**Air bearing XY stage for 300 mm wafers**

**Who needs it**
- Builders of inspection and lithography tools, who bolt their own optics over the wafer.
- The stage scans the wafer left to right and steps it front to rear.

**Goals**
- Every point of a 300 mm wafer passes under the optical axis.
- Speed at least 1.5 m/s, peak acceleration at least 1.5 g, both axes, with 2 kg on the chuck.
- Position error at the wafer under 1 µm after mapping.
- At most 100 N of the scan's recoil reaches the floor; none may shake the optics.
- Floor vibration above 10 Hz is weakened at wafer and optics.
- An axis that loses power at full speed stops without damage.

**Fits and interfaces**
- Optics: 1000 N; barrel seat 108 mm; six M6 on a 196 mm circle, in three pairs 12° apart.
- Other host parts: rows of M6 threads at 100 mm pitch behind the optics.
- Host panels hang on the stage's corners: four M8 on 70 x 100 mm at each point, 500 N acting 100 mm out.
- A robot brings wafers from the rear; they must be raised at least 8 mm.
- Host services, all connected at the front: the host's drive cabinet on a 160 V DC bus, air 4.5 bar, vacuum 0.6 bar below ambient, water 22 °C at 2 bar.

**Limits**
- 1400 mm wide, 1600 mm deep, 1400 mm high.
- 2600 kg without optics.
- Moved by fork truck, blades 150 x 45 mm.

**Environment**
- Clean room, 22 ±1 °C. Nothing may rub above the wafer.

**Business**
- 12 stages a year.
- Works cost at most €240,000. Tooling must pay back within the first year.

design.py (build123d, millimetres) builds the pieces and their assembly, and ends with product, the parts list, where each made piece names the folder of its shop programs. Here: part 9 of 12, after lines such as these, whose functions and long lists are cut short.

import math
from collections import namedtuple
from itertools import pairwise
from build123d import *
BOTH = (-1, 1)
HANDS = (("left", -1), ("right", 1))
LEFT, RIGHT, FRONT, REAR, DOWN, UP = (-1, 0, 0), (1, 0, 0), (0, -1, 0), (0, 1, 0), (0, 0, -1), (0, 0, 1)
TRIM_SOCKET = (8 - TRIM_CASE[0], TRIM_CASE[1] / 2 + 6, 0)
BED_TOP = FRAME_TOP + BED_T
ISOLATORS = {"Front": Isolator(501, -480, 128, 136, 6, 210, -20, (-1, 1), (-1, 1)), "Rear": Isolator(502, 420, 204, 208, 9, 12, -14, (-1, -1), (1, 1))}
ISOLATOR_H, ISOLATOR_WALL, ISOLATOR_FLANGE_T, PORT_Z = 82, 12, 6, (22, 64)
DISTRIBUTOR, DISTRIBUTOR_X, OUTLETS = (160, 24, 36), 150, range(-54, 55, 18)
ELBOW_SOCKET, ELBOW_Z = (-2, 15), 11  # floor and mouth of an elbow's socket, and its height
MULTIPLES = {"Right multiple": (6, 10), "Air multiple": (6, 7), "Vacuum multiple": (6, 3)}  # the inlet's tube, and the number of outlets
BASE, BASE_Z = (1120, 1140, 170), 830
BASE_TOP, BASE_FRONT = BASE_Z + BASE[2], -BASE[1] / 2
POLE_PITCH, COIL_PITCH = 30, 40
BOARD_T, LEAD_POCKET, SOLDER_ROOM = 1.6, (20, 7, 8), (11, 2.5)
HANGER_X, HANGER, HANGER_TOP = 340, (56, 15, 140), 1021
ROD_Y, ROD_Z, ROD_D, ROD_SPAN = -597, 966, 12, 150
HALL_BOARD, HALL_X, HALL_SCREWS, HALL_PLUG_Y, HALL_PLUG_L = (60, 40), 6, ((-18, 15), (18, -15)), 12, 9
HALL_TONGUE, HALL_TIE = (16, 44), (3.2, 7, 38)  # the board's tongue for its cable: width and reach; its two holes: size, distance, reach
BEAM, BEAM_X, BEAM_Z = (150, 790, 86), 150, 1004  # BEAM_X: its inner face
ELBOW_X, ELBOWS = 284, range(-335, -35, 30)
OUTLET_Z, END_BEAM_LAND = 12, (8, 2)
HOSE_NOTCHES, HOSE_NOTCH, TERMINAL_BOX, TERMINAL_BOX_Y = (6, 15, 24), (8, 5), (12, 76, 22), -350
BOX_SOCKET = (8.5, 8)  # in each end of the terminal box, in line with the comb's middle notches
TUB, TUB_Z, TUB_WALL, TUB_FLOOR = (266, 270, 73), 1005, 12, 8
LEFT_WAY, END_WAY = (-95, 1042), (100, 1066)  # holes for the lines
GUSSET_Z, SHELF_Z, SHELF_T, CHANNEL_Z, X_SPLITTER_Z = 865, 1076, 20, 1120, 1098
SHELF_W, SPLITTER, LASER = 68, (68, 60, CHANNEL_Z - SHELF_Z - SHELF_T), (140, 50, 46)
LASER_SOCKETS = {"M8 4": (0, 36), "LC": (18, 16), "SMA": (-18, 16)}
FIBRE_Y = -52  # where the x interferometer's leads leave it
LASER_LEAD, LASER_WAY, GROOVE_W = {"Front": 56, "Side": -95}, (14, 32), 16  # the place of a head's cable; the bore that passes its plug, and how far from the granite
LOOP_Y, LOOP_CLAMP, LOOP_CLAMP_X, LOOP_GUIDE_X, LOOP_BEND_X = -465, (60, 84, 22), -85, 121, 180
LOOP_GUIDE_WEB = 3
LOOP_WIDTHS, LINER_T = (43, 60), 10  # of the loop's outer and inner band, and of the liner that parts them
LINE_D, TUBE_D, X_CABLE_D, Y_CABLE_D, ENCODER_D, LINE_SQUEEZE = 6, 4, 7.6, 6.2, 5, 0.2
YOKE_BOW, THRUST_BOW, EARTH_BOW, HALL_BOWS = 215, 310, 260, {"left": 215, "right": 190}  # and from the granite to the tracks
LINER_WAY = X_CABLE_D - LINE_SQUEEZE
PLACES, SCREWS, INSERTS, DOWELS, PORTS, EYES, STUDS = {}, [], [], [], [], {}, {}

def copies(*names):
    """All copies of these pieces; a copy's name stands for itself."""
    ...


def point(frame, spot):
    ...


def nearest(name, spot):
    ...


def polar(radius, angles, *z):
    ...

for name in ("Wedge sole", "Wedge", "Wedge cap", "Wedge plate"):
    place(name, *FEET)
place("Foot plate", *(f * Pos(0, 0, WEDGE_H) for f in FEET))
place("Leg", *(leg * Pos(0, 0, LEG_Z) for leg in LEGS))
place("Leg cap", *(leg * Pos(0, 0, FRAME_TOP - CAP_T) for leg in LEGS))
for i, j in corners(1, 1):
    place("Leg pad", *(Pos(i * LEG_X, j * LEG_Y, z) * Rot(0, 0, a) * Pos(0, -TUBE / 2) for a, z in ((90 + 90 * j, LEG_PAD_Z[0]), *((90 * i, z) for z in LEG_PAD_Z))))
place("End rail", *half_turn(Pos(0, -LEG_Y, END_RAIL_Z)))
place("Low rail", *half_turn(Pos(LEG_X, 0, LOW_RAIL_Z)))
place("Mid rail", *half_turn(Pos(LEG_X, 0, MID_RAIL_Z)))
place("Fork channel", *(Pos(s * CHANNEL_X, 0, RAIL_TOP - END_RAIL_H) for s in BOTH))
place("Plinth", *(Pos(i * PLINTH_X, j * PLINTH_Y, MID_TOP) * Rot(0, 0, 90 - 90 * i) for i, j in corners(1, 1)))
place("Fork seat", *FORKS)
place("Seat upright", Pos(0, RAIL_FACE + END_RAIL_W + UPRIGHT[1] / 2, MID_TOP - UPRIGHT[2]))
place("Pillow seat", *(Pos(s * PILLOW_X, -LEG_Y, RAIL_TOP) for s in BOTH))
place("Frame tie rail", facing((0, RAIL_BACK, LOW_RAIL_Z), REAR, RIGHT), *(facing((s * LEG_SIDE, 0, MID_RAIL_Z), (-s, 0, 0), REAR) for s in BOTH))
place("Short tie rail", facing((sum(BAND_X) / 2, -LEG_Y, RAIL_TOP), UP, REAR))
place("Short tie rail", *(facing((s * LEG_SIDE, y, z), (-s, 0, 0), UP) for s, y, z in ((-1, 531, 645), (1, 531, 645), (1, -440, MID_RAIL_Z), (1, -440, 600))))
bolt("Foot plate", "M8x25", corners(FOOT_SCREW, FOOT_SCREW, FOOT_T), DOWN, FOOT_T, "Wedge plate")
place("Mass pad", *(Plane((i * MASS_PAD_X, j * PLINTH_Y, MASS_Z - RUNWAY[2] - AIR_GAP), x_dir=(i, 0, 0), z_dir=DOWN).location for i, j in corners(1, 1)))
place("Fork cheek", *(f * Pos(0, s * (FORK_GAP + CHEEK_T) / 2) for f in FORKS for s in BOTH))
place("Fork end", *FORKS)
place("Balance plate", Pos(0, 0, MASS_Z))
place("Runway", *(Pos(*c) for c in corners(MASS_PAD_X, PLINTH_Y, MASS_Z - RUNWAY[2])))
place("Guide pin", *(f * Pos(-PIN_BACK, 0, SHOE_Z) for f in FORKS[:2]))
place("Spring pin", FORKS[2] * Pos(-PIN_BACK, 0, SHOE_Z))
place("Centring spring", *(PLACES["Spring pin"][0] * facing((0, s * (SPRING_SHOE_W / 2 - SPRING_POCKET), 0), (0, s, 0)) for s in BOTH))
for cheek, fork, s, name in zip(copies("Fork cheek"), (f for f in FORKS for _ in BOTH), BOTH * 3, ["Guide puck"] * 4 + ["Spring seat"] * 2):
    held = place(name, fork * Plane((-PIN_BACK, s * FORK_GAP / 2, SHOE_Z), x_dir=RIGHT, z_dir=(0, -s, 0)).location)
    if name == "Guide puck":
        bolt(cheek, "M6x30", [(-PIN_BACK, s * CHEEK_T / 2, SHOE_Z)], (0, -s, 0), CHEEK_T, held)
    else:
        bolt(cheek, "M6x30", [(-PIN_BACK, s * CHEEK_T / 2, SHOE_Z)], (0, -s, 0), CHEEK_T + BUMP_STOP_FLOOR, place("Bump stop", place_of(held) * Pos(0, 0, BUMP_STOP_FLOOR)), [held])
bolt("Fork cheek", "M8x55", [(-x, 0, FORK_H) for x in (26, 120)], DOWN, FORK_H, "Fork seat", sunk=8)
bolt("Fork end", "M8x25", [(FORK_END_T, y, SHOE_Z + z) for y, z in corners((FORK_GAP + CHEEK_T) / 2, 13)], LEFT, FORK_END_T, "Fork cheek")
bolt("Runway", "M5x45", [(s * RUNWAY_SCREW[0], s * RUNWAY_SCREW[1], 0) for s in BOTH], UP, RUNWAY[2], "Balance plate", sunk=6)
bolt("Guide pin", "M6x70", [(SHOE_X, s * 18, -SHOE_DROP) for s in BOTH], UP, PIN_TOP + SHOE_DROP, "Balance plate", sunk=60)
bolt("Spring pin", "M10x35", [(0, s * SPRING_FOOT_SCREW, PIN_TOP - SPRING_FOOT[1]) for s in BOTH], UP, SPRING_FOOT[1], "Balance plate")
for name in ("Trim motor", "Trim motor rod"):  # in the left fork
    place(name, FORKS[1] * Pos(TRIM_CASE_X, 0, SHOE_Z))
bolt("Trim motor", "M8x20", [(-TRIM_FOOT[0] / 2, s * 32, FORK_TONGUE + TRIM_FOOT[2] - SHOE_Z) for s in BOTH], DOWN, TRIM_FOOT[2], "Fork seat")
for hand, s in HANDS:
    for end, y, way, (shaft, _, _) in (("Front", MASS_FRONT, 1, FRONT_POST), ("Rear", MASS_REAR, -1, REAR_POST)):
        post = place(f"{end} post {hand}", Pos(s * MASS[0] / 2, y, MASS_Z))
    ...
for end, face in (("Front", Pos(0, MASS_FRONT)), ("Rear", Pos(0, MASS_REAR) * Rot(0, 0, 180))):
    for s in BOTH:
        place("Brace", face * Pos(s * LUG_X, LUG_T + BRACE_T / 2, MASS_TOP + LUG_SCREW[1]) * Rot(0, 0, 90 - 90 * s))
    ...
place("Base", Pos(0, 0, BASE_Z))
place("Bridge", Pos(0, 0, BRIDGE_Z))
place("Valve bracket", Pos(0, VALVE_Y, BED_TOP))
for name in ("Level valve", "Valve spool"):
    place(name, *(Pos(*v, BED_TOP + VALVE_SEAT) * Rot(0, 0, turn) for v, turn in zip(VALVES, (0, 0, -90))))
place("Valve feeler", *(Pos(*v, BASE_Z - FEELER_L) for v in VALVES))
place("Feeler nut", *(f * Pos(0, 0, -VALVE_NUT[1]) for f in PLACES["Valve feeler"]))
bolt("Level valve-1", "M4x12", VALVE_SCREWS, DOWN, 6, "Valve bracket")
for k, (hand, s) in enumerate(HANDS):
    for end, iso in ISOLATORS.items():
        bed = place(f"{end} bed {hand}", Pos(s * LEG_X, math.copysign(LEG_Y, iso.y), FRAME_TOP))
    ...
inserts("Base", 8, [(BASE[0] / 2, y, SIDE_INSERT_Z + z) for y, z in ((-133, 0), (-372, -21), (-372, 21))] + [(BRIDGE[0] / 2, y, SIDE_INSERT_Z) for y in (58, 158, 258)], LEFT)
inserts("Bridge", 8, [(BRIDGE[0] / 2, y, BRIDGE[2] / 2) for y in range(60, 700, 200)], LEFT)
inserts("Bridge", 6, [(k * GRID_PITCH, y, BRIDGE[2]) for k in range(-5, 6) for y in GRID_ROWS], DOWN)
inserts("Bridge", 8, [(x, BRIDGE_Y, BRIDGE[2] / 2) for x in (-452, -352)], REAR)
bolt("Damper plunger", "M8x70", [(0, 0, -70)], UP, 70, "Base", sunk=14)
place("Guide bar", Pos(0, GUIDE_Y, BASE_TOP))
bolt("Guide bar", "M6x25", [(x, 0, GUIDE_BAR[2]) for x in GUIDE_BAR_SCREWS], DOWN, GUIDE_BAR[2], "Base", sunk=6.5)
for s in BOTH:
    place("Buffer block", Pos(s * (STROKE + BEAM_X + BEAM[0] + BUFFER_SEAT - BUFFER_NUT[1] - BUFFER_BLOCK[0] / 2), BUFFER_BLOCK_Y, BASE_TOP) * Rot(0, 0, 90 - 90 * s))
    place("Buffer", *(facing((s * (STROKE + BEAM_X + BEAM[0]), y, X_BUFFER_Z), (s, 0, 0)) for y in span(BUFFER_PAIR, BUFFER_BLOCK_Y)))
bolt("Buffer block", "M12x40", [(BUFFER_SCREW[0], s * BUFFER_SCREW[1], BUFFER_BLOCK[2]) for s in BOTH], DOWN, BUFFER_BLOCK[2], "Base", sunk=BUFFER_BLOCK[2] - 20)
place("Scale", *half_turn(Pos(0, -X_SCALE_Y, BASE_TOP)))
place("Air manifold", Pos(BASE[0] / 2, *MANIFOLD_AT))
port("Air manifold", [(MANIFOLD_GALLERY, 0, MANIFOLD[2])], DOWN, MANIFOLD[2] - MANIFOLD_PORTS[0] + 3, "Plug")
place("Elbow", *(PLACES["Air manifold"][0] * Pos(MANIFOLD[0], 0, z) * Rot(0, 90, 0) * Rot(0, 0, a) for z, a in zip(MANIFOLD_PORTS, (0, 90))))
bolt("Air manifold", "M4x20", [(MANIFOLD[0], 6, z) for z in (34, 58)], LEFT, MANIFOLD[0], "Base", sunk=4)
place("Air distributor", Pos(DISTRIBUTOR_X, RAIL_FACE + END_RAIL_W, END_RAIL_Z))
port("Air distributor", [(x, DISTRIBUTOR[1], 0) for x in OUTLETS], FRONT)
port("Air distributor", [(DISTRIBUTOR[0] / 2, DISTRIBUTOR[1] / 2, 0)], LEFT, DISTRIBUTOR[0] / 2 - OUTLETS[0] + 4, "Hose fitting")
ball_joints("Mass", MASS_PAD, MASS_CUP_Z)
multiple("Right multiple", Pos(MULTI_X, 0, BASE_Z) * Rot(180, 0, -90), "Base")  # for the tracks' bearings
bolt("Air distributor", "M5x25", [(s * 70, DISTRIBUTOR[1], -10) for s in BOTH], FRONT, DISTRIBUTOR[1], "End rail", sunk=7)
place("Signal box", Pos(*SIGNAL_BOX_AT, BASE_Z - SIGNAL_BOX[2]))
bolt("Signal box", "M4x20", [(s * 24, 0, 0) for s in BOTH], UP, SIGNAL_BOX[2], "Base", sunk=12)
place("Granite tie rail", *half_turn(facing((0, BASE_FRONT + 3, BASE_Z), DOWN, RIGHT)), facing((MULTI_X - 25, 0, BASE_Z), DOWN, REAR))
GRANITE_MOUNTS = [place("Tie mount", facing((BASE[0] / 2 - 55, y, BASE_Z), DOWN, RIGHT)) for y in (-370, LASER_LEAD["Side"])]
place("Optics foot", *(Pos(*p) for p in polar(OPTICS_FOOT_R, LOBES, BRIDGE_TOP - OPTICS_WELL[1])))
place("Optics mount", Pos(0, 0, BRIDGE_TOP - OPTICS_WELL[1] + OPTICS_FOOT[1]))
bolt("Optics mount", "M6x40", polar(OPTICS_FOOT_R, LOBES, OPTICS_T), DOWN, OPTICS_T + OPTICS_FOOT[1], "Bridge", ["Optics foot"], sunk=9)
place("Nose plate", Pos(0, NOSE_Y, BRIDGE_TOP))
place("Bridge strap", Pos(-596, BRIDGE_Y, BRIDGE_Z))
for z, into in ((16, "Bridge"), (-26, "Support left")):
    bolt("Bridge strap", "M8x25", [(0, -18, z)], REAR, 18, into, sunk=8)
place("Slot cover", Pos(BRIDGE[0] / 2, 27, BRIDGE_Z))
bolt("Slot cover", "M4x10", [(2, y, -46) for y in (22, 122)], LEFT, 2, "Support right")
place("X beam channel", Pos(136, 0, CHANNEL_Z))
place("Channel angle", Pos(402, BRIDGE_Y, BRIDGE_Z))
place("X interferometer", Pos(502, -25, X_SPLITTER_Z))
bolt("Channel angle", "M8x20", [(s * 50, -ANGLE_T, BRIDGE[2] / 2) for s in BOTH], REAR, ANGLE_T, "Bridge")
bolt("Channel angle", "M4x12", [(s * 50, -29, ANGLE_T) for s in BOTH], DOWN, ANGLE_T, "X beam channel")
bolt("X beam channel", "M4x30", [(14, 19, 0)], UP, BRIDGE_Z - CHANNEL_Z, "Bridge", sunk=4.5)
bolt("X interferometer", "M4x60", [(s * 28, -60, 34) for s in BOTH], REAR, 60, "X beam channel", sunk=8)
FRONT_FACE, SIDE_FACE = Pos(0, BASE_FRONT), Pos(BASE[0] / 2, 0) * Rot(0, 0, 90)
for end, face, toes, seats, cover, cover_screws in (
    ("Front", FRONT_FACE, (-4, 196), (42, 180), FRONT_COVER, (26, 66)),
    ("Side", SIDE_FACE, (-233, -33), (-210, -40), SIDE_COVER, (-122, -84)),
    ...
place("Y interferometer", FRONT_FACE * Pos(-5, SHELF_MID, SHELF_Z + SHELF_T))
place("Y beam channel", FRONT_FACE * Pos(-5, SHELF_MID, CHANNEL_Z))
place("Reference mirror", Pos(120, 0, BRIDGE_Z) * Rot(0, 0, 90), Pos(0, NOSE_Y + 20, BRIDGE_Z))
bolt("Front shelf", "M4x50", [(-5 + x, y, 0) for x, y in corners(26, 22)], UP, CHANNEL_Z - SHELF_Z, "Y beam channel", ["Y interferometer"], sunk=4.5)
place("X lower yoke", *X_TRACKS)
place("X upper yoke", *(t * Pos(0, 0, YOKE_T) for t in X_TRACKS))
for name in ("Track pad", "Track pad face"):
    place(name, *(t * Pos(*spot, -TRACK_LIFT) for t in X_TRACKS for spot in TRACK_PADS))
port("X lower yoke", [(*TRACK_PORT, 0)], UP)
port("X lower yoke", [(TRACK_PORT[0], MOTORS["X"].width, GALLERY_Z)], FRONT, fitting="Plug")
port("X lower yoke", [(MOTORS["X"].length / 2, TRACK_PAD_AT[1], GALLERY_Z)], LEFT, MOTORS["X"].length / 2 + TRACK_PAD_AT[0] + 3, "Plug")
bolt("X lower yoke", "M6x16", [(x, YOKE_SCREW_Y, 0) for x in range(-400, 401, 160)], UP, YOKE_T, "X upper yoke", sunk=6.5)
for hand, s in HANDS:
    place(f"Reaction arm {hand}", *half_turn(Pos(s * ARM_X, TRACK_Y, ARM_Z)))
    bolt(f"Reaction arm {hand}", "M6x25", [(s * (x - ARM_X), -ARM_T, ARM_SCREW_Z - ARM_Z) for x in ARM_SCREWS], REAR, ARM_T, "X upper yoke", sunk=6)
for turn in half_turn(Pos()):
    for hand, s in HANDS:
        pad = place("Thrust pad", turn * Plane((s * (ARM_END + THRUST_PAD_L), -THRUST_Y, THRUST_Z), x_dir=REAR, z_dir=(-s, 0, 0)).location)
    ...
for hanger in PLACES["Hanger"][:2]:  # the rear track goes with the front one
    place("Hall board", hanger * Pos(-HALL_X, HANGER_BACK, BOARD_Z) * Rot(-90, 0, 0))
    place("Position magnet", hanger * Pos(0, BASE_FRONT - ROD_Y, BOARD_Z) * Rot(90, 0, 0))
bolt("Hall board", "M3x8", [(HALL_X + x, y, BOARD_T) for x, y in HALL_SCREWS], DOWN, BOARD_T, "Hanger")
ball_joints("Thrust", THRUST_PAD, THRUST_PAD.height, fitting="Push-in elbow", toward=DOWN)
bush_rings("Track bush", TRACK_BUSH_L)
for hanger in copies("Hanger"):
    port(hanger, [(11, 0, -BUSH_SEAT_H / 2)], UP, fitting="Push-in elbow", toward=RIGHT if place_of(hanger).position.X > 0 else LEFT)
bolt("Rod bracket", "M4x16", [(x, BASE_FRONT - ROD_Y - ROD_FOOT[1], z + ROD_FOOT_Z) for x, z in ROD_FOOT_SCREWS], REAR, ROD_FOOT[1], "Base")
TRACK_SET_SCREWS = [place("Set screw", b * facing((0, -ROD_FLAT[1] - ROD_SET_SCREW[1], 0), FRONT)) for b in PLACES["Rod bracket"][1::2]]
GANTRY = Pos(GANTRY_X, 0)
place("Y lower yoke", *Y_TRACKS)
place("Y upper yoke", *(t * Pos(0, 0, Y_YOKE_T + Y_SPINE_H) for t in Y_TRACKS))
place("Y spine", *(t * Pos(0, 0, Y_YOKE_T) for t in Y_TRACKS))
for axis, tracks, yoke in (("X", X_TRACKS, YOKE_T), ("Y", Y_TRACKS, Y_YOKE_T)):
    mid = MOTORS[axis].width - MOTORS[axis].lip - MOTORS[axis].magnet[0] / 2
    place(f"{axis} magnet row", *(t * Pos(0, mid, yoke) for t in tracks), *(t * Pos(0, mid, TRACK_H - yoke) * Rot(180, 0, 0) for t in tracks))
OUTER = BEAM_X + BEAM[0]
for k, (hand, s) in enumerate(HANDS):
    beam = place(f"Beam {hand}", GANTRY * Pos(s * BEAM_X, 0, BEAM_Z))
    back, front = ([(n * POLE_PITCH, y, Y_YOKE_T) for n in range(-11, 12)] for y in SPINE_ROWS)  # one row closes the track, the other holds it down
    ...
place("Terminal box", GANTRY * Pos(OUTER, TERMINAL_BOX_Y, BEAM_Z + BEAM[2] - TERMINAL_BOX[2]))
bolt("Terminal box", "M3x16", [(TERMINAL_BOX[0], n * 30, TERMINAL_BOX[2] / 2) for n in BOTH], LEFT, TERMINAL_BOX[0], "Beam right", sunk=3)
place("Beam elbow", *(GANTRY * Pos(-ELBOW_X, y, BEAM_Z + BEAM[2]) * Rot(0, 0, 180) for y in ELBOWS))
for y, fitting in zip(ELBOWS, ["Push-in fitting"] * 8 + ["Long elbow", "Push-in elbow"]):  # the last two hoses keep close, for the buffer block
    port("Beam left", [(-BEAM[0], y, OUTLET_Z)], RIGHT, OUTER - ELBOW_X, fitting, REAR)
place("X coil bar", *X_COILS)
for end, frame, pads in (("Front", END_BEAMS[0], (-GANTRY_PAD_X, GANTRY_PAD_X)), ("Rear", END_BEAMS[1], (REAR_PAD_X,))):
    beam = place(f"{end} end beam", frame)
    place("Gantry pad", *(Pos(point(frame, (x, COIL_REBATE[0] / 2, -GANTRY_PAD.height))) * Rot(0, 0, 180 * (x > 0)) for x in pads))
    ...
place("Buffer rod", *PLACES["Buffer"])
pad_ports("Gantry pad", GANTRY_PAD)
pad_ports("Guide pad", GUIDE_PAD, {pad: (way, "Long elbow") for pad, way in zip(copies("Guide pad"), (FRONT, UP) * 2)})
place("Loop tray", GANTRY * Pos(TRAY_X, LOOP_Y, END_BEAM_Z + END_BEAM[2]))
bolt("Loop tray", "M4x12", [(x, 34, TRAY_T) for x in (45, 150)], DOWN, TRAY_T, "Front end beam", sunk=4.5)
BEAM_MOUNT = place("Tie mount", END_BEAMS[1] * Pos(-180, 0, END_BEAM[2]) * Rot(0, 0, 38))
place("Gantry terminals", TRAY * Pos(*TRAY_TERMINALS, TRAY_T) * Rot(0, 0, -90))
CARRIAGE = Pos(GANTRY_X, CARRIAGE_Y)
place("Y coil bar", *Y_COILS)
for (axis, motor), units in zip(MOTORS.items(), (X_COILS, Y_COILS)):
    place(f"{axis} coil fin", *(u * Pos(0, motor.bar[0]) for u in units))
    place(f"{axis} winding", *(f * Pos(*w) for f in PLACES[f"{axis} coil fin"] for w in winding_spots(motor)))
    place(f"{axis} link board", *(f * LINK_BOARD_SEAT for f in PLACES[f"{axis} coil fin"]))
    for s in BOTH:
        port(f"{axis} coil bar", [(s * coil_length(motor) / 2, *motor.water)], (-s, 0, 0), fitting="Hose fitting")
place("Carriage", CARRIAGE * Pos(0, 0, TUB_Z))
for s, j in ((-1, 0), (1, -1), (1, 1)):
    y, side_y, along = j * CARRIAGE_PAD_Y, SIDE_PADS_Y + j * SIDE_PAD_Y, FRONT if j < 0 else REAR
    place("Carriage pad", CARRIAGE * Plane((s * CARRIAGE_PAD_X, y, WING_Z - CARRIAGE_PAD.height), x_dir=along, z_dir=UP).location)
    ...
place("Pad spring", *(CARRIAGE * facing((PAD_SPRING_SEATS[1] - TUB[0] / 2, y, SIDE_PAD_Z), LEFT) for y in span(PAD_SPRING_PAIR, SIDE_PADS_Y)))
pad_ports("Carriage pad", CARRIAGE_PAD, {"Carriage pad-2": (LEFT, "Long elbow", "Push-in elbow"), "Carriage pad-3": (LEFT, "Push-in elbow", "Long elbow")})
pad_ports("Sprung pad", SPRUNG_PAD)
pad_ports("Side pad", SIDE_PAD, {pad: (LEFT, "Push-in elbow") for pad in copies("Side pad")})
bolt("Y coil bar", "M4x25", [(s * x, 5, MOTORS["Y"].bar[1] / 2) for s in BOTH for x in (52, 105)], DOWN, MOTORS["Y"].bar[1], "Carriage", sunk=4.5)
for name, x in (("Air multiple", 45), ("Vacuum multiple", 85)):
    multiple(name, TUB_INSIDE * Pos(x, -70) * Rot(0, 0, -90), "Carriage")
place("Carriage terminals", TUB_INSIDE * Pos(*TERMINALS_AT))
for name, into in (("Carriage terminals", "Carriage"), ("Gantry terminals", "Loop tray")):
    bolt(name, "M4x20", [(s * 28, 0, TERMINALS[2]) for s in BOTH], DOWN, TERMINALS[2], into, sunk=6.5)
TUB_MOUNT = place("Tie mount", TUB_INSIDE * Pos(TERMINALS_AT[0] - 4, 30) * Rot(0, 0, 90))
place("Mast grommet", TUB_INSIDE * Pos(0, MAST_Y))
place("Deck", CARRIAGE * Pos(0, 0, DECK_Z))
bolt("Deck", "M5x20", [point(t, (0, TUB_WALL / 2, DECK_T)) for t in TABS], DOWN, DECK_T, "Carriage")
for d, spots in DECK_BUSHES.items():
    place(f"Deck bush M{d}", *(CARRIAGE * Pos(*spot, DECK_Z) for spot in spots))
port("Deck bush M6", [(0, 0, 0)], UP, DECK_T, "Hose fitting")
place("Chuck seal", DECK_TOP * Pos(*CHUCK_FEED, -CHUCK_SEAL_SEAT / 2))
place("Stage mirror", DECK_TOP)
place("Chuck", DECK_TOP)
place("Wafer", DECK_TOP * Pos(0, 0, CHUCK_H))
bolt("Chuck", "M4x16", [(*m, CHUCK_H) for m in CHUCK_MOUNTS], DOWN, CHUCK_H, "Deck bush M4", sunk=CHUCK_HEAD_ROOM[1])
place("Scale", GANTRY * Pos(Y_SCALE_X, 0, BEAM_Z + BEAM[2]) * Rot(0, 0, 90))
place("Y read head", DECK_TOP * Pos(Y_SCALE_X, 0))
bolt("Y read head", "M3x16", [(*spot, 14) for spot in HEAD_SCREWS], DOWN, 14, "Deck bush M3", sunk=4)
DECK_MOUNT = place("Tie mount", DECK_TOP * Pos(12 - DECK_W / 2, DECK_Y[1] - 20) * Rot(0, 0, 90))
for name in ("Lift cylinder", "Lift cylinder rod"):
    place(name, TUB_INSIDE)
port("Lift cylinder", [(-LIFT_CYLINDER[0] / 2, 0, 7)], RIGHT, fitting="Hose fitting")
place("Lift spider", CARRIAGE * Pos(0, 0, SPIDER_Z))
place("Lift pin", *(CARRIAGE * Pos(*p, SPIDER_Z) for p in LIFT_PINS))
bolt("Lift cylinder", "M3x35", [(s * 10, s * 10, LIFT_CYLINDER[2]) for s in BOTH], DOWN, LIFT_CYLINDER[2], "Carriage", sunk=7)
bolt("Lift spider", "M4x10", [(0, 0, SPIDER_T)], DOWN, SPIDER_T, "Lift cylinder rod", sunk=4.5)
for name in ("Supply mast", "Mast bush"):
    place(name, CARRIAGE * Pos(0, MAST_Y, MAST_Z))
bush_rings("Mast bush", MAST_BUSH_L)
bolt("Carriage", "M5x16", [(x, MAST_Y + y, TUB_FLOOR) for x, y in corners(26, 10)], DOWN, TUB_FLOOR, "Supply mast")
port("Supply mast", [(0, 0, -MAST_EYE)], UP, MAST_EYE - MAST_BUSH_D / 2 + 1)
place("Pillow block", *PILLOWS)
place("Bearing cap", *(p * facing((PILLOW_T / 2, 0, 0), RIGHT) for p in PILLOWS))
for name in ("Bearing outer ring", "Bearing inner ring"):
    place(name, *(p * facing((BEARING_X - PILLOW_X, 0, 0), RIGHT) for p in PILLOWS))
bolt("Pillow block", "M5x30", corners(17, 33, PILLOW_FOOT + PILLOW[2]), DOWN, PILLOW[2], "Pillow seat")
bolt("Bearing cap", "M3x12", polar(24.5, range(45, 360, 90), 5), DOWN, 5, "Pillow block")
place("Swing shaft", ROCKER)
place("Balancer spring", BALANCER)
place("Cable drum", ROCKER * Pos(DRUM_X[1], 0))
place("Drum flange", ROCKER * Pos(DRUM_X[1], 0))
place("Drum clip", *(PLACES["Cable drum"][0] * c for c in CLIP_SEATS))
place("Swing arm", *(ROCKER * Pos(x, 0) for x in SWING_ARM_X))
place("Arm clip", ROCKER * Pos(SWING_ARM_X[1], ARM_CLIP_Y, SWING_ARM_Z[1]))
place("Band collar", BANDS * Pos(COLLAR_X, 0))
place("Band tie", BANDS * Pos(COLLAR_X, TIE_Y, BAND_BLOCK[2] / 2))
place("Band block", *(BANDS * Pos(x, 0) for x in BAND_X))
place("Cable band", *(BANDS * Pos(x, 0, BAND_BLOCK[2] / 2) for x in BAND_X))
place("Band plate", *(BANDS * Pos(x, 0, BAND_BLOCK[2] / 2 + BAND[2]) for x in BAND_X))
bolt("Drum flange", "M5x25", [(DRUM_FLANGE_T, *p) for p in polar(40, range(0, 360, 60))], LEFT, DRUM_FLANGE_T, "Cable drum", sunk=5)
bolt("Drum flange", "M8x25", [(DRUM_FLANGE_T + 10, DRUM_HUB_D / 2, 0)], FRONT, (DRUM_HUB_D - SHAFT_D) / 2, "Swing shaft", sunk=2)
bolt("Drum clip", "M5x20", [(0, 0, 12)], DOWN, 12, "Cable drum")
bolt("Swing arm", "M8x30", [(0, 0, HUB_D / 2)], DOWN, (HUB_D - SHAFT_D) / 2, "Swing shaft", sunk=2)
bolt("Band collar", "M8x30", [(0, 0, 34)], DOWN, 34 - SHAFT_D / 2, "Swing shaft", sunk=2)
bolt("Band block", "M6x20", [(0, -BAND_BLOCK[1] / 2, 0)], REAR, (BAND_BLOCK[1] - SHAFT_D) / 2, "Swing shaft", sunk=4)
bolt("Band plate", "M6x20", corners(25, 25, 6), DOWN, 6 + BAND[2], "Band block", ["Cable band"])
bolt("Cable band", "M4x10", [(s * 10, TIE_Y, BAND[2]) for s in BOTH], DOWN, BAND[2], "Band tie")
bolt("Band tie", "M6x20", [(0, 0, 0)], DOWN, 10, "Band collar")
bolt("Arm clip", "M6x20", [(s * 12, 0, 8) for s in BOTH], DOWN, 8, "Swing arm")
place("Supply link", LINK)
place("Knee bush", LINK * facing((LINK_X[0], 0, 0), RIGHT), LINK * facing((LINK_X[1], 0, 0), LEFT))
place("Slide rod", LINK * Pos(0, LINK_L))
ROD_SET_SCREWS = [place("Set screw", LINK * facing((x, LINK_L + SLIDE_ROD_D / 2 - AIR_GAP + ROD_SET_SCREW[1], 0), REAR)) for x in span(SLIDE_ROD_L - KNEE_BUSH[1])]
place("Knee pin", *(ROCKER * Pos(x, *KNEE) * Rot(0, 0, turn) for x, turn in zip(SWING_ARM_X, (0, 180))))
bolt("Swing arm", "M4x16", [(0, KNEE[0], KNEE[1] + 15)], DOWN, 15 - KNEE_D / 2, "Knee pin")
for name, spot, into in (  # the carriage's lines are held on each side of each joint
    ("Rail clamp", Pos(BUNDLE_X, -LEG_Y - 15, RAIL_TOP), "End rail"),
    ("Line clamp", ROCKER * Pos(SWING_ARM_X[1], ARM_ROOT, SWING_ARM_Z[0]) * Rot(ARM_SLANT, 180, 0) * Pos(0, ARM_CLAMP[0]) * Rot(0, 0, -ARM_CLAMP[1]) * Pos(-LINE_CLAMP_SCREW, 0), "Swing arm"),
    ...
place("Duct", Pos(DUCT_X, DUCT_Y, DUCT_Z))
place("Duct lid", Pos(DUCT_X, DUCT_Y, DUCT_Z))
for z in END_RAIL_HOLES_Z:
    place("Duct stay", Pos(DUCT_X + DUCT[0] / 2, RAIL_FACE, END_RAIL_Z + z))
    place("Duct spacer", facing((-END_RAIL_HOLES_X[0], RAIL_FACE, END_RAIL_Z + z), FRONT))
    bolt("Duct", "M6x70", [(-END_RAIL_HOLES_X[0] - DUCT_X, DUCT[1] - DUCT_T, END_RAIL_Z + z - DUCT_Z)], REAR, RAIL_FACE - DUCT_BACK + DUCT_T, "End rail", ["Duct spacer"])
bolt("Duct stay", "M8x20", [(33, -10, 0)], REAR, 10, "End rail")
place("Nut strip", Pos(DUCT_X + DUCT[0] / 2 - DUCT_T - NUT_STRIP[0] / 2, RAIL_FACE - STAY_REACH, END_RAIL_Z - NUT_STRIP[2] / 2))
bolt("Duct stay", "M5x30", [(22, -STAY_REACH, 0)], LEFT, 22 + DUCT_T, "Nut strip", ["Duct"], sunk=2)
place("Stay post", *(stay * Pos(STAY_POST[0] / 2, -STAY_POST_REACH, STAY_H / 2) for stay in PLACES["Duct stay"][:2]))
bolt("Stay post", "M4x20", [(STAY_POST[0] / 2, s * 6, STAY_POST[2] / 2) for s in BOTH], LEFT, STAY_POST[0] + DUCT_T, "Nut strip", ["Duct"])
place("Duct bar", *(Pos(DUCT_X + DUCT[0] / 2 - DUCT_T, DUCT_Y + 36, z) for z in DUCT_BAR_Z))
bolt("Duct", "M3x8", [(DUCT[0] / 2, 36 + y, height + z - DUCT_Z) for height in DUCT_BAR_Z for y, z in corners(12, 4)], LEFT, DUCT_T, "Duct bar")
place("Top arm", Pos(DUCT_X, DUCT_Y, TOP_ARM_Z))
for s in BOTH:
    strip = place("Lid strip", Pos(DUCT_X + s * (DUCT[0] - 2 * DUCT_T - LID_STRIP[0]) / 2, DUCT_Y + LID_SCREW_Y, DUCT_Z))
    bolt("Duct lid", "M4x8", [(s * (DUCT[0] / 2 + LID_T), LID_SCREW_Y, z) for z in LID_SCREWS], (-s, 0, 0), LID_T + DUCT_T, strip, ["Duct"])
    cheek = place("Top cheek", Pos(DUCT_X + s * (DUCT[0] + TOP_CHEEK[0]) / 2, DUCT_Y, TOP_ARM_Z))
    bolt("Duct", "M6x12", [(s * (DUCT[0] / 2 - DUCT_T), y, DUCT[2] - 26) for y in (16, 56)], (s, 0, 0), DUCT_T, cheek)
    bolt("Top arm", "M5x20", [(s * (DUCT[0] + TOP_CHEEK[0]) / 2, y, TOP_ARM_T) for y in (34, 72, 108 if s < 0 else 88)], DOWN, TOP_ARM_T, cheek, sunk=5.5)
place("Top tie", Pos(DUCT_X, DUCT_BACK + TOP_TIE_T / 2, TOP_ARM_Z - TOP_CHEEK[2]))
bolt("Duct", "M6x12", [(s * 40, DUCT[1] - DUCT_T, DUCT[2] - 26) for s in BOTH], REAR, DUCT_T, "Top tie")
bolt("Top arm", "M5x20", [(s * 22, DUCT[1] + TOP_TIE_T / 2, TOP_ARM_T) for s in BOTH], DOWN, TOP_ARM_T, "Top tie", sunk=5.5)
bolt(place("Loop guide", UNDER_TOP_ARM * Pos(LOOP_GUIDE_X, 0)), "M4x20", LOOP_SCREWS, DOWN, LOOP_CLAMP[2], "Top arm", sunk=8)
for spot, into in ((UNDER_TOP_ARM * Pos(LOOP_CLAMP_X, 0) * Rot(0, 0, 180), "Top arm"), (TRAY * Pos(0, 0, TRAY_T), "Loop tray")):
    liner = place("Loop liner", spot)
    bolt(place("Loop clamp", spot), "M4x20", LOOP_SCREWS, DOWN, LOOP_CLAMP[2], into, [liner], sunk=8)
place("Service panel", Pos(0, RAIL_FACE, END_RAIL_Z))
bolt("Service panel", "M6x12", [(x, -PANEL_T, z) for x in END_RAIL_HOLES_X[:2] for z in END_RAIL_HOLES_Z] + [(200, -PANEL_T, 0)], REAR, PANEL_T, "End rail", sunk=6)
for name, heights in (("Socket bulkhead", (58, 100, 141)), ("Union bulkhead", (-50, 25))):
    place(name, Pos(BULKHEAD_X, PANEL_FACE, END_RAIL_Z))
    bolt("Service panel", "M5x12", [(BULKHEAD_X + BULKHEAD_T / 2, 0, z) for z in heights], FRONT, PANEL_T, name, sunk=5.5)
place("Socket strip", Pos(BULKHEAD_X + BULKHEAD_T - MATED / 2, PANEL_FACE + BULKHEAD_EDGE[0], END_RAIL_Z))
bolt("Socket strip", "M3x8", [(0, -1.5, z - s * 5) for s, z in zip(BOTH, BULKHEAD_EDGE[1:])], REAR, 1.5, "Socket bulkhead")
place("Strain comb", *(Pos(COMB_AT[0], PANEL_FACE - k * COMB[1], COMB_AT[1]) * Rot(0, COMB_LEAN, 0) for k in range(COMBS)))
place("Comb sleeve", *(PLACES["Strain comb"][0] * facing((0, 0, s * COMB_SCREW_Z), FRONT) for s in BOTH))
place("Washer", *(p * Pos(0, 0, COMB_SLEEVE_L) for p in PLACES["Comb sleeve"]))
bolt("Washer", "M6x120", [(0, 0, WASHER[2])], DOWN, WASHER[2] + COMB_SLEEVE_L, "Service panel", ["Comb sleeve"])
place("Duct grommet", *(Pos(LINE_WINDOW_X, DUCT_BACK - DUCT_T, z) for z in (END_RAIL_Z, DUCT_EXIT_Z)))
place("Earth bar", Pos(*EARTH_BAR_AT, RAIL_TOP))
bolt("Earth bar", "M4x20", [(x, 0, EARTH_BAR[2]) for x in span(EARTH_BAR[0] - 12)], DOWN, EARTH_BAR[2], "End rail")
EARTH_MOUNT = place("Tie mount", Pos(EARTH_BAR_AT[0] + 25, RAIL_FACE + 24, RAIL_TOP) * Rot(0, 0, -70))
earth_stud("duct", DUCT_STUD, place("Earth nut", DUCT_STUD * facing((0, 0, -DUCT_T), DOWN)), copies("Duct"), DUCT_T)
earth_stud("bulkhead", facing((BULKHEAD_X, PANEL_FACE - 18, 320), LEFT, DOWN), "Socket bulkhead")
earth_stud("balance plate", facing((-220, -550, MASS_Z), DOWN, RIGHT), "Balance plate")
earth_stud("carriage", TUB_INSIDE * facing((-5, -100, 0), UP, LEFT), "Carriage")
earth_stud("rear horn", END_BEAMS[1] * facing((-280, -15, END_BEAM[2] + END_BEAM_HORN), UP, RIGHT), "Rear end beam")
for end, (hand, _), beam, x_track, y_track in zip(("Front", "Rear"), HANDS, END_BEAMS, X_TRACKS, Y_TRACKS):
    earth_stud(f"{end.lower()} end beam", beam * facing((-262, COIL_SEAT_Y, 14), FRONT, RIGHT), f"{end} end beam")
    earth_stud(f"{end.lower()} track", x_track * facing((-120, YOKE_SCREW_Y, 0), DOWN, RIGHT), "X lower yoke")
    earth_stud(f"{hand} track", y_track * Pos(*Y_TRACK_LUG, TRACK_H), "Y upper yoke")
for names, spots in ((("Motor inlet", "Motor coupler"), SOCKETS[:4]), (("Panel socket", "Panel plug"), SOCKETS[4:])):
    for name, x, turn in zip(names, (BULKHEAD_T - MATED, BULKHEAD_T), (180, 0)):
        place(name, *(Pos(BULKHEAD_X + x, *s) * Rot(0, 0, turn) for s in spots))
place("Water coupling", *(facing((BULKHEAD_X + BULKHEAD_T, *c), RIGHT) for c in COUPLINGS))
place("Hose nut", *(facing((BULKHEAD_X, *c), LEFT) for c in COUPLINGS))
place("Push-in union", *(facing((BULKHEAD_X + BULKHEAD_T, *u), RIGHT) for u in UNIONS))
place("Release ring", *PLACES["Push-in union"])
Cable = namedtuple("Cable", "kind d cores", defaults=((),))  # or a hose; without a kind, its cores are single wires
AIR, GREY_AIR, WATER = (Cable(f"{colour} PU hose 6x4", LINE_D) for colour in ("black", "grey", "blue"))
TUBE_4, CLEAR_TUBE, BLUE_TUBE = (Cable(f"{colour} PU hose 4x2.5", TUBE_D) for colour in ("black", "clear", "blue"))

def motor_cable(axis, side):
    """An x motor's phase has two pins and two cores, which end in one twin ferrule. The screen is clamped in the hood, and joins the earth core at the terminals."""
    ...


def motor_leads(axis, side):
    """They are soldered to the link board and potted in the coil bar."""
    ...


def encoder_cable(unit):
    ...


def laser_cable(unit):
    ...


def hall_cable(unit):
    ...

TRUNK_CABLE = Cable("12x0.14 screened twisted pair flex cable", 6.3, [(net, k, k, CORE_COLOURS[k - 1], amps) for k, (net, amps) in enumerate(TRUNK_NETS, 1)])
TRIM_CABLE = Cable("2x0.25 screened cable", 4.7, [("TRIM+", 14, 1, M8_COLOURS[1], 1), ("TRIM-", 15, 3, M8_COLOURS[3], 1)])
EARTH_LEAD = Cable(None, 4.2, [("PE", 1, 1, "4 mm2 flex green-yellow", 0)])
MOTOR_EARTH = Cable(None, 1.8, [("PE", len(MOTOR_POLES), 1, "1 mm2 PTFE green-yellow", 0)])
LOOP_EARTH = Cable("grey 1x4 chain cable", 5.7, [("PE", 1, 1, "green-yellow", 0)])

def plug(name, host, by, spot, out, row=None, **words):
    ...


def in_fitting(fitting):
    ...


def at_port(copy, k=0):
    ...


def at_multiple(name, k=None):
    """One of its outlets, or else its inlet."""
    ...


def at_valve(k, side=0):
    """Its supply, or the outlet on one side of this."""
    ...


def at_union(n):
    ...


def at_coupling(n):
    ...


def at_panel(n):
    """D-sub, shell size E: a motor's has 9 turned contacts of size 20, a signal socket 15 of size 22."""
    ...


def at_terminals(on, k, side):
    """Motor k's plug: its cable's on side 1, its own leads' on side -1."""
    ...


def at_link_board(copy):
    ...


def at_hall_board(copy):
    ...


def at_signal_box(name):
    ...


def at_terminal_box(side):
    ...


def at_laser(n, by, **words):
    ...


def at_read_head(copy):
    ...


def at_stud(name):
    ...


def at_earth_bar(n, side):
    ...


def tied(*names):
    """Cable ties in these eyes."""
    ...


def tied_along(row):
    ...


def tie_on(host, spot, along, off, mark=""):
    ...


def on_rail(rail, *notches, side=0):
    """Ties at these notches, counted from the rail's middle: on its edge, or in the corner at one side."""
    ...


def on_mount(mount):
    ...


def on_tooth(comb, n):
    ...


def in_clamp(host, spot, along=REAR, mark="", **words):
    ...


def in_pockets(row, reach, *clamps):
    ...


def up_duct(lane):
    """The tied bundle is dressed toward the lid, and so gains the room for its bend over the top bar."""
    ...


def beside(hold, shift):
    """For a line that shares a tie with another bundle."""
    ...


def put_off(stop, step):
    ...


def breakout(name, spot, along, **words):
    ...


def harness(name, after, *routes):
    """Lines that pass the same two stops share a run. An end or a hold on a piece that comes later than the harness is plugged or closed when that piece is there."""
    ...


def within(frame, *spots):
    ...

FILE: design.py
def frame_harness():
    """Air for the mass pads, the level valves and the granite; the trunk to the signal box, and the trim motor's cable; the earth leads.
    It is tied to the bare frame, and its tails wait there for their pieces."""
    def round_isolator(end, k, *angles):
        return within(PLACES[f"{end} isolator body"][k], *polar(ISOLATORS[end].d / 2 + 14, angles, PORT_Z[0]))

    def to_valve(hand):
        return tied(f"{hand} front bed 1", f"{hand} valve bar 2", f"{hand} valve bar 1")

    over_rail = {side: on_rail("Short tie rail-1", 0, 1, side=side) for side in (-1, 0, 1)}
    back = {-1: on_rail("Frame tie rail-1", -1, -5, -9, -13), 1: on_rail("Frame tie rail-1", 11, 13)}
    sides = {s: on_rail(f"Frame tie rail-{n}", -12, -8, -4, -1, 3, 7, 11, 14) for s, n in zip(BOTH, (2, 3))}
    rear_legs = {s: on_rail(f"Short tie rail-{n}", -1, 1) for s, n in zip(BOTH, (2, 3))}
    front_leg = on_rail("Short tie rail-4", 0) + on_rail("Short tie rail-5", -1, 1)
    routes = [
        (AIR, at_union(15), (222, -590, 250), (225, -556, 318), (247, -522, 329), *over_rail[1], (262, -410, 312), (284, -408, 250), at_port("Air distributor-1", len(OUTLETS))),
        (
            AIR, at_union(16), (234, -592, 270), (240, -560, 320), (258, -522, 329), *over_rail[-1], (295, -410, 328), (410, -420, 350), *front_leg, (470, -404, 706),
            *tied("granite supply"), (595, -402, 765), (590, -438, 845), in_fitting("Elbow-9"),
        ),
        (TUBE_4, at_port("Air distributor-1", 6), *back[1], *front_leg, (452, -398, 712), *tied("right front bed 2"), *to_valve("right"), (25, -505, 775), at_valve(0)),
        (AIR, at_valve(0, -1), *to_valve("left")[::-1], *tied("left front bed 2"), *round_isolator("Front", 0, -90), in_fitting("Elbow-2")),
        (AIR, at_valve(0, 1), *to_valve("right")[::-1], *tied("right front bed 2"), *round_isolator("Front", 1, 85, 35), in_fitting("Elbow-6")),
        (AIR, at_valve(1, -1), *round_isolator("Rear", 0, -80), in_fitting("Elbow-4")),
        (AIR, at_valve(2, 1), *tied("rear bed"), *round_isolator("Rear", 1, -130, -75), in_fitting("Elbow-8")),
    ]
    for k, (s, outlets) in enumerate(zip(BOTH, ((0, 1, 2), (5, 4, 3)))):
        front, rear, valve = ([TUBE_4, at_port("Air distributor-1", n), *back[s]] for n in outlets)
        routes += [
            (*front, sides[s][0], at_port(f"Mass pad-{2 * k + 1}")),
            (*rear, *sides[s][:-2], at_port(f"Mass pad-{2 * k + 2}")),
            (*valve, *sides[s], *rear_legs[s], (s * 436, 533, BED_TOP), (-388, 535, 778) if s < 0 else (415, 500, 770), at_valve(k + 1)),
        ]
    routes += [(AIR, in_fitting(low), in_fitting(high)) for low, high in zip(copies("Throttle"), copies("Elbow")[::2])]
    earth = on_mount(EARTH_MOUNT)
    routes += [
        (TRUNK_CABLE, at_panel(8), on_tooth(1, 11), *tied("stay 3c"), *tied_along("duct back"), *on_rail("Granite tie rail-1", -2, 4, side=-1), at_signal_box("trunk")),
        (
            TRIM_CABLE, at_panel(8), (200, -575, 365), (218, -566, 338), (252, -526, 335), *over_rail[0], (258, -400, 290), (240, -412, 205), *on_rail("Frame tie rail-1", 7, 3),
            *back[-1], *sides[-1][:2], plug("trim motor", "Trim motor-1", "M8 3", TRIM_SOCKET, REAR),
        ),
        (EARTH_LEAD, at_earth_bar(2, 1), (-300, -400, 285), (-325, -412, 205), back[-1][-1], *sides[-1], *rear_legs[-1], (-438, 545, 750), *on_rail("Granite tie rail-2", 13, 9, 4, -1, side=-1), EARTH_BOW, (75, 574, 825), (60, 580, 960), at_stud("rear track")),
        (EARTH_LEAD, at_earth_bar(3, -1), earth, at_stud("duct")),
        (EARTH_LEAD, at_earth_bar(4, -1), earth, *tied("duct back 1"), (-135, -570, 560), at_stud("balance plate")),
        (EARTH_LEAD, at_earth_bar(5, -1), earth, *tied_along("duct back"), (-85, -586, 880), (-78, -581, 975), at_stud("front track")),
        (EARTH_LEAD, at_earth_bar(6, -1), earth, beside(*tied("stay 3c"), (0, 5, 0)), on_tooth(1, 9), (240, -561, 278), at_stud("bulkhead")),
    ]
    return harness("Frame", "@distributor", *routes)


def granite_harness():
    """Air for the tracks' bearings, and the cables of lasers and Hall boards. It is tied under the base before this is lowered.
    From the rails to the tracks the lines stand in free bows, which follow the recoil."""
    def up_gusset(end, face):
        return within(face, *((LASER_LEAD[end], y, z) for y, z in ((-6, GUSSET_Z), (-LASER_WAY[1], BASE_TOP), (-LASER_WAY[1], SHELF_Z))))

    def nested(outlet):
        drop = 48 - abs(outlet.spot.Y) / 2  # the tubes from the middle outlets hang lowest
        return outlet, outlet.spot + (0, math.copysign(drop + 5, outlet.spot.Y), -drop)

    spine = {s: on_rail("Granite tie rail-3", 6 * s, 10 * s, 14 * s) for s in BOTH}
    front = {-1: on_rail("Granite tie rail-1", 5, 2, -3, -7, -11, -14), 1: on_rail("Granite tie rail-1", 12, 14)}
    rear = {-1: on_rail("Granite tie rail-2", -7, -3, 3, 7, 11, 14), 1: on_rail("Granite tie rail-2", -12, -14)}
    routes = [(AIR, in_fitting("Elbow-10"), (583, -385, 925), (575, -372, 840), on_mount(GRANITE_MOUNTS[0]), spine[-1][0], at_multiple("Right multiple"))]
    outlets = (nested(at_multiple("Right multiple", k)) for k in range(MULTIPLES["Right multiple"][1]))
    for j, rails, yoke, to_yoke in zip(BOTH, (front, rear), copies("X lower yoke"), (front[-1][:3], rear[-1][:1])):
        routes.append((TUBE_4, *next(outlets), *spine[j], *to_yoke, YOKE_BOW, at_port(yoke)))
        for s in BOTH:
            corner = Vector(s * HANGER_X, -j * ROD_Y, ROD_Z)
            routes += [
                (TUBE_4, *next(outlets), *spine[j], *rails[s], (s * 470, j * 582, 880), (s * 415, j * 595, 940), at_port(nearest("Hanger", corner))),
                (TUBE_4, *next(outlets), *spine[j], *rails[s], THRUST_BOW, at_port(nearest("Thrust pad", corner))),
            ]
    for (hand, s), board, ties in zip(HANDS, copies("Hall board"), (front[-1][:4], on_rail("Granite tie rail-1", 8))):
        tongue = tie_on(board, (HALL_X, HALL_TIE[2], BOARD_T), REAR, UP)
        routes.append((hall_cable(f"{hand} Hall"), at_signal_box(f"{hand} Hall"), *ties, HALL_BOWS[hand], (s * 300, -596, 795), tongue, at_hall_board(board)))
    return harness(
        "Granite", GRANITE_MOUNTS[-1], *routes,
        (laser_cable("front laser"), at_signal_box("front laser"), front[-1][0], *up_gusset("Front", FRONT_FACE), at_laser(1, "M8 4", fitted_in_place=True)),
        (laser_cable("side laser"), at_signal_box("side laser"), spine[-1][1], on_mount(GRANITE_MOUNTS[1]), (BASE[0] / 2 + 2, LASER_LEAD["Side"], BASE_Z - 3), *up_gusset("Side", SIDE_FACE), at_laser(2, "M8 4", fitted_in_place=True)),
    )


def interferometer_harness():
    """Each interferometer comes with a fibre for its light and a coax for its receiver, which are plugged into its laser head."""
    routes = []
    for (by, line), shift in zip({"LC": Cable("yellow fibre", 3), "SMA": Cable("RG316 coax", 2.5)}.items(), (6, -6)):
        y, z = LASER_SOCKETS[by]
        routes += [
            (line, plug(f"y {by} lead", "Y interferometer-1", "lead", (SPLITTER[0] / 2, y, z), RIGHT), at_laser(1, by)),
            (line, plug(f"x {by} lead", "X interferometer-1", "lead", (39, FIBRE_Y + 25 + shift, SHELF_Z + SHELF_T + z - X_SPLITTER_Z), RIGHT), at_laser(2, by)),
        ]
    return harness("Interferometers", "Laser head-2", *routes)


def rolling_loop(name, z, lead_in, lead_out):
    """From the clamp under the top arm to the one on the gantry's tray, the lines are bonded side by side.
    z: the band's height in a clamp; lead_in, lead_out: how far from each clamp's middle it ends, and how much lower."""
    top, bottom = (in_clamp(f"{name}-{n}", (0, 0, z), RIGHT, row=REAR) for n in (1, 2))
    start, end = (breakout(f"band {word}", clamp.spot - (run, 0, drop), (run - LOOP_CLAMP[0] / 2, 0, 2 * drop), row=REAR) for word, clamp, (run, drop) in (("start", top, lead_in), ("end", bottom, lead_out)))
    high, low, middle = top.spot.Z - LOOP_GUIDE_WEB - 1, bottom.spot.Z + 1, LOOP_BEND_X - z / 2  # the inner band stands off the outer one in the bend
    radius = (high - low) / 2
    way = [(0, high), (LOOP_GUIDE_X, high), *((middle + x, low + radius + up) for x, up in polar(radius, range(90, -91, -45))), (LOOP_GUIDE_X, low)]
    length = round(2 * middle - top.spot.X - bottom.spot.X + math.pi * radius)
    return [start, "bonded", top, "bonded", length, *((x, LOOP_Y, height) for x, height in way), bottom, "bonded", end]


def gantry_drive_harness():
    """The loop's outer band: the x motors, their water, their read heads, and the gantry's earth.
    It is fitted to the gantry on the bench; its tail, with the plugs on, is later passed through the duct's two windows."""
    stay = [*tied("stay 2a"), (-135, -590, 250), (-158, -630, 312)]
    band = [*up_duct("drive"), (-186, -515, 1208), *rolling_loop("Loop liner", LINER_WAY / 2, (60, 7), (36, 0))]
    edge = tied_along("tray edge")
    left_beam = [*within(GANTRY, (-285, -470, 1064), (-320, -440, 1056)), *in_pockets(1, 9, 1, 2, 3, 4), *within(GANTRY, (-316, 435, 1052), (-290, 465, 1052)), *tied("rear face 2")]
    return harness(
        "Gantry drives", "Hose clamp-8",
        (encoder_cable("front"), at_panel(5), on_tooth(1, 8), *stay, *band, *tied("front inner 1"), *within(GANTRY, (-132, -388, 1042)), at_read_head("X read head-1")),
        (
            encoder_cable("rear"), at_panel(7), on_tooth(1, 7), *stay, *band, *within(GANTRY, (-75, -472, 1064), (-102, -503, 1062)), *tied_along("under tray encoder"),
            *within(GANTRY, (298, -472, 1072)), at_terminal_box(-1),
        ),
        (LOOP_EARTH, *(put_off(stop, "@top arm") for stop in (at_earth_bar(7, -1), beside(on_mount(EARTH_MOUNT), (5, 2, 0)))), (-212, -556, 298), (-165, -598, 258), (-161, -632, 310), *band, *edge, *within(GANTRY, (-232, -440, 1075)), at_stud("left track")),
        *((motor_cable("X", side), at_panel(1 + 2 * k), on_tooth(3 - k, 10), *stay, *band, at_terminals("Gantry", k, 1)) for k, side in enumerate(("front", "rear"))),
        (WATER, at_coupling(1), on_tooth(3, 8), *stay, *band, *edge, *within(GANTRY, (-215, -470, 1084), (-240, -470, 1060)), at_port("X coil bar-1", 1)),
        (WATER, at_coupling(3), on_tooth(2, 8), *stay, *band, *edge, *left_beam, at_port("X coil bar-2", 0)),
    )


def gantry_air_harness():
    """The loop's inner band: air and vacuum for the gantry's pads, each from its own union to its elbow on the left beam."""
    band = [
        *tied("stay 1b"), (-130, -592, 190), (-134, -642, 262), *up_duct("air"), (-172, -510, 1192),
        *rolling_loop("Loop clamp", LINER_T + (LINE_D - LINE_SQUEEZE) / 2, (60, 14), (60, 4)), *tied("front top 1", "front top 2", "front horn 1"), *within(GANTRY, (-322, -428, 1101)),
    ]
    forks = [breakout(f"fork {n}", point(GANTRY, (-OUTER - 37, y - 38, BEAM_Z + BEAM[2] + ELBOW_Z)), REAR) for n, y in enumerate(ELBOWS[:-1], 1)]
    routes = ((GREY_AIR, at_union(k + 1), on_tooth(3 - k // 4, 2 + k % 4), *band, *forks[: k + 1], in_fitting(elbow)) for k, elbow in enumerate(copies("Beam elbow")))
    return harness("Gantry air", "Loop liner-2", *routes)


def gantry_harnesses():
    """What stays on the gantry: the x motors' leads, the rear read head's cable, the right track's earth, water from coil to coil, and the tubes to the pads."""
    def round_corner(s, z, out=0):
        return within(GANTRY, (s * 288, -463 - out, z), (s * (310 + out), -440, z))

    fork = breakout("front fork", point(GANTRY, (-222, -458, 1052)), DOWN)
    front = [at_terminals("Gantry", 0, -1), "braid", *within(GANTRY, (-226, -480, 1082)), fork]
    rear = [
        at_terminals("Gantry", 1, -1), "braid", *within(GANTRY, (-228, -527, 1076), (-205, -525, 1062)), *braided(tied_along("under tray motor")), *round_corner(1, 1060),
        *braided(in_pockets(1, 3, 5, 6, 7, 8)), *within(GANTRY, (308, 442, 1052), (288, 462, 1052)), *tied("rear face 1"),
    ]
    comb = [in_clamp("Hose comb-2", (BOX_SOCKET[0], (rib + 0.5) * POLE_PITCH, HOSE_NOTCHES[1]), mark=f"rib {rib + 12}") for rib in range(-10, 11, 5)]
    cables = harness(
        "Gantry cables", "Hose clamp-8",
        (motor_leads("X", "front"), *front, at_link_board("X link board-1")),
        (MOTOR_EARTH, *front, at_stud("front end beam")),
        (motor_leads("X", "rear"), *rear, at_link_board("X link board-2")),
        (MOTOR_EARTH, *rear, *within(GANTRY, (238, 452, 1041)), at_stud("rear end beam")),
        (EARTH_LEAD, at_stud("rear horn"), at_stud("right track")),
        (encoder_cable("rear"), at_terminal_box(1), *comb, *within(GANTRY, (314, 435, 1075), (268, 470, 1077)), on_mount(BEAM_MOUNT), *within(GANTRY, (128, 390, 1068)), at_read_head("X read head-2")),
    )
    outlets, face = [at_port("Beam left-1", k) for k in range(len(ELBOWS))], tied_along("front face")
    across = [*in_pockets(0, 4, 1), *round_corner(-1, 1044)[::-1], *face, *round_corner(1, 1034), *in_pockets(0, 4, 5, 6, 7)]
    left_fork, right_fork = (breakout(f"{hand} fork", point(GANTRY, (s * (OUTER + 5), 230, 1022)), REAR) for hand, s in HANDS)
    left, right = in_pockets(0, 4, 4, 8)
    gather = [breakout(f"outlet fork {k + 1}", point(GANTRY, (-OUTER - 40, y - 28, BEAM_Z + OUTLET_Z + 2 * k)), FRONT) for k, y in enumerate(ELBOWS[:7])]
    sole = [right, *within(GANTRY, (307, 405, 1022), (290, 435, 1014)), *tied_along("rear sole")]
    far = ([at_port("Guide pad-3")], [right, *within(GANTRY, (306, 344, 1041)), at_port("Guide pad-4")], [*sole, at_port("Gantry pad-3", 0)], [*sole, at_port("Gantry pad-3", 1)])
    hoses = harness(
        "Gantry hoses", "Hose clamp-8",
        (WATER, at_port("X coil bar-1", 0), face[-1], *round_corner(1, 1052, 6), *in_pockets(1, 9, 5, 6, 7, 8), *within(GANTRY, (315, 435, 1052), (290, 465, 1052)), beside(*tied("rear face 1"), (0, 1, 2)), at_port("X coil bar-2", 1)),
        *((CLEAR_TUBE, outlets[k], at_port("Gantry pad-1", k)) for k in (0, 1)),
        *((CLEAR_TUBE, outlets[2 + k], gather[2], *within(GANTRY, (-328, -430, 1044)), *face, *within(GANTRY, (280, -452, 1028), (268, 14 * k - 430, 1010)), at_port("Gantry pad-2", k)) for k in (0, 1)),
        *((BLUE_TUBE, outlets[k], *gather[k:3:-1], *across, right_fork, *tail) for k, tail in enumerate(far, 4)),
        (CLEAR_TUBE, outlets[8], *in_pockets(0, 4, 3), left_fork, at_port("Guide pad-1")),
        (CLEAR_TUBE, outlets[9], *in_pockets(0, 4, 3), left_fork, left.spot, *within(GANTRY, (-306, 344, 1041)), at_port("Guide pad-2")),
    )
    return [cables, hoses]


def braided(holds):
    return [item for hold in holds for item in (hold, "braid")]


def through_end_wall(side, end, shift, rise=0):
    """Outward through one of the four holes in the tub's ends."""
    return within(CARRIAGE, (side * (END_WAY[0] + shift), end * (TUB[1] - TUB_WALL) / 2, END_WAY[1] + rise))
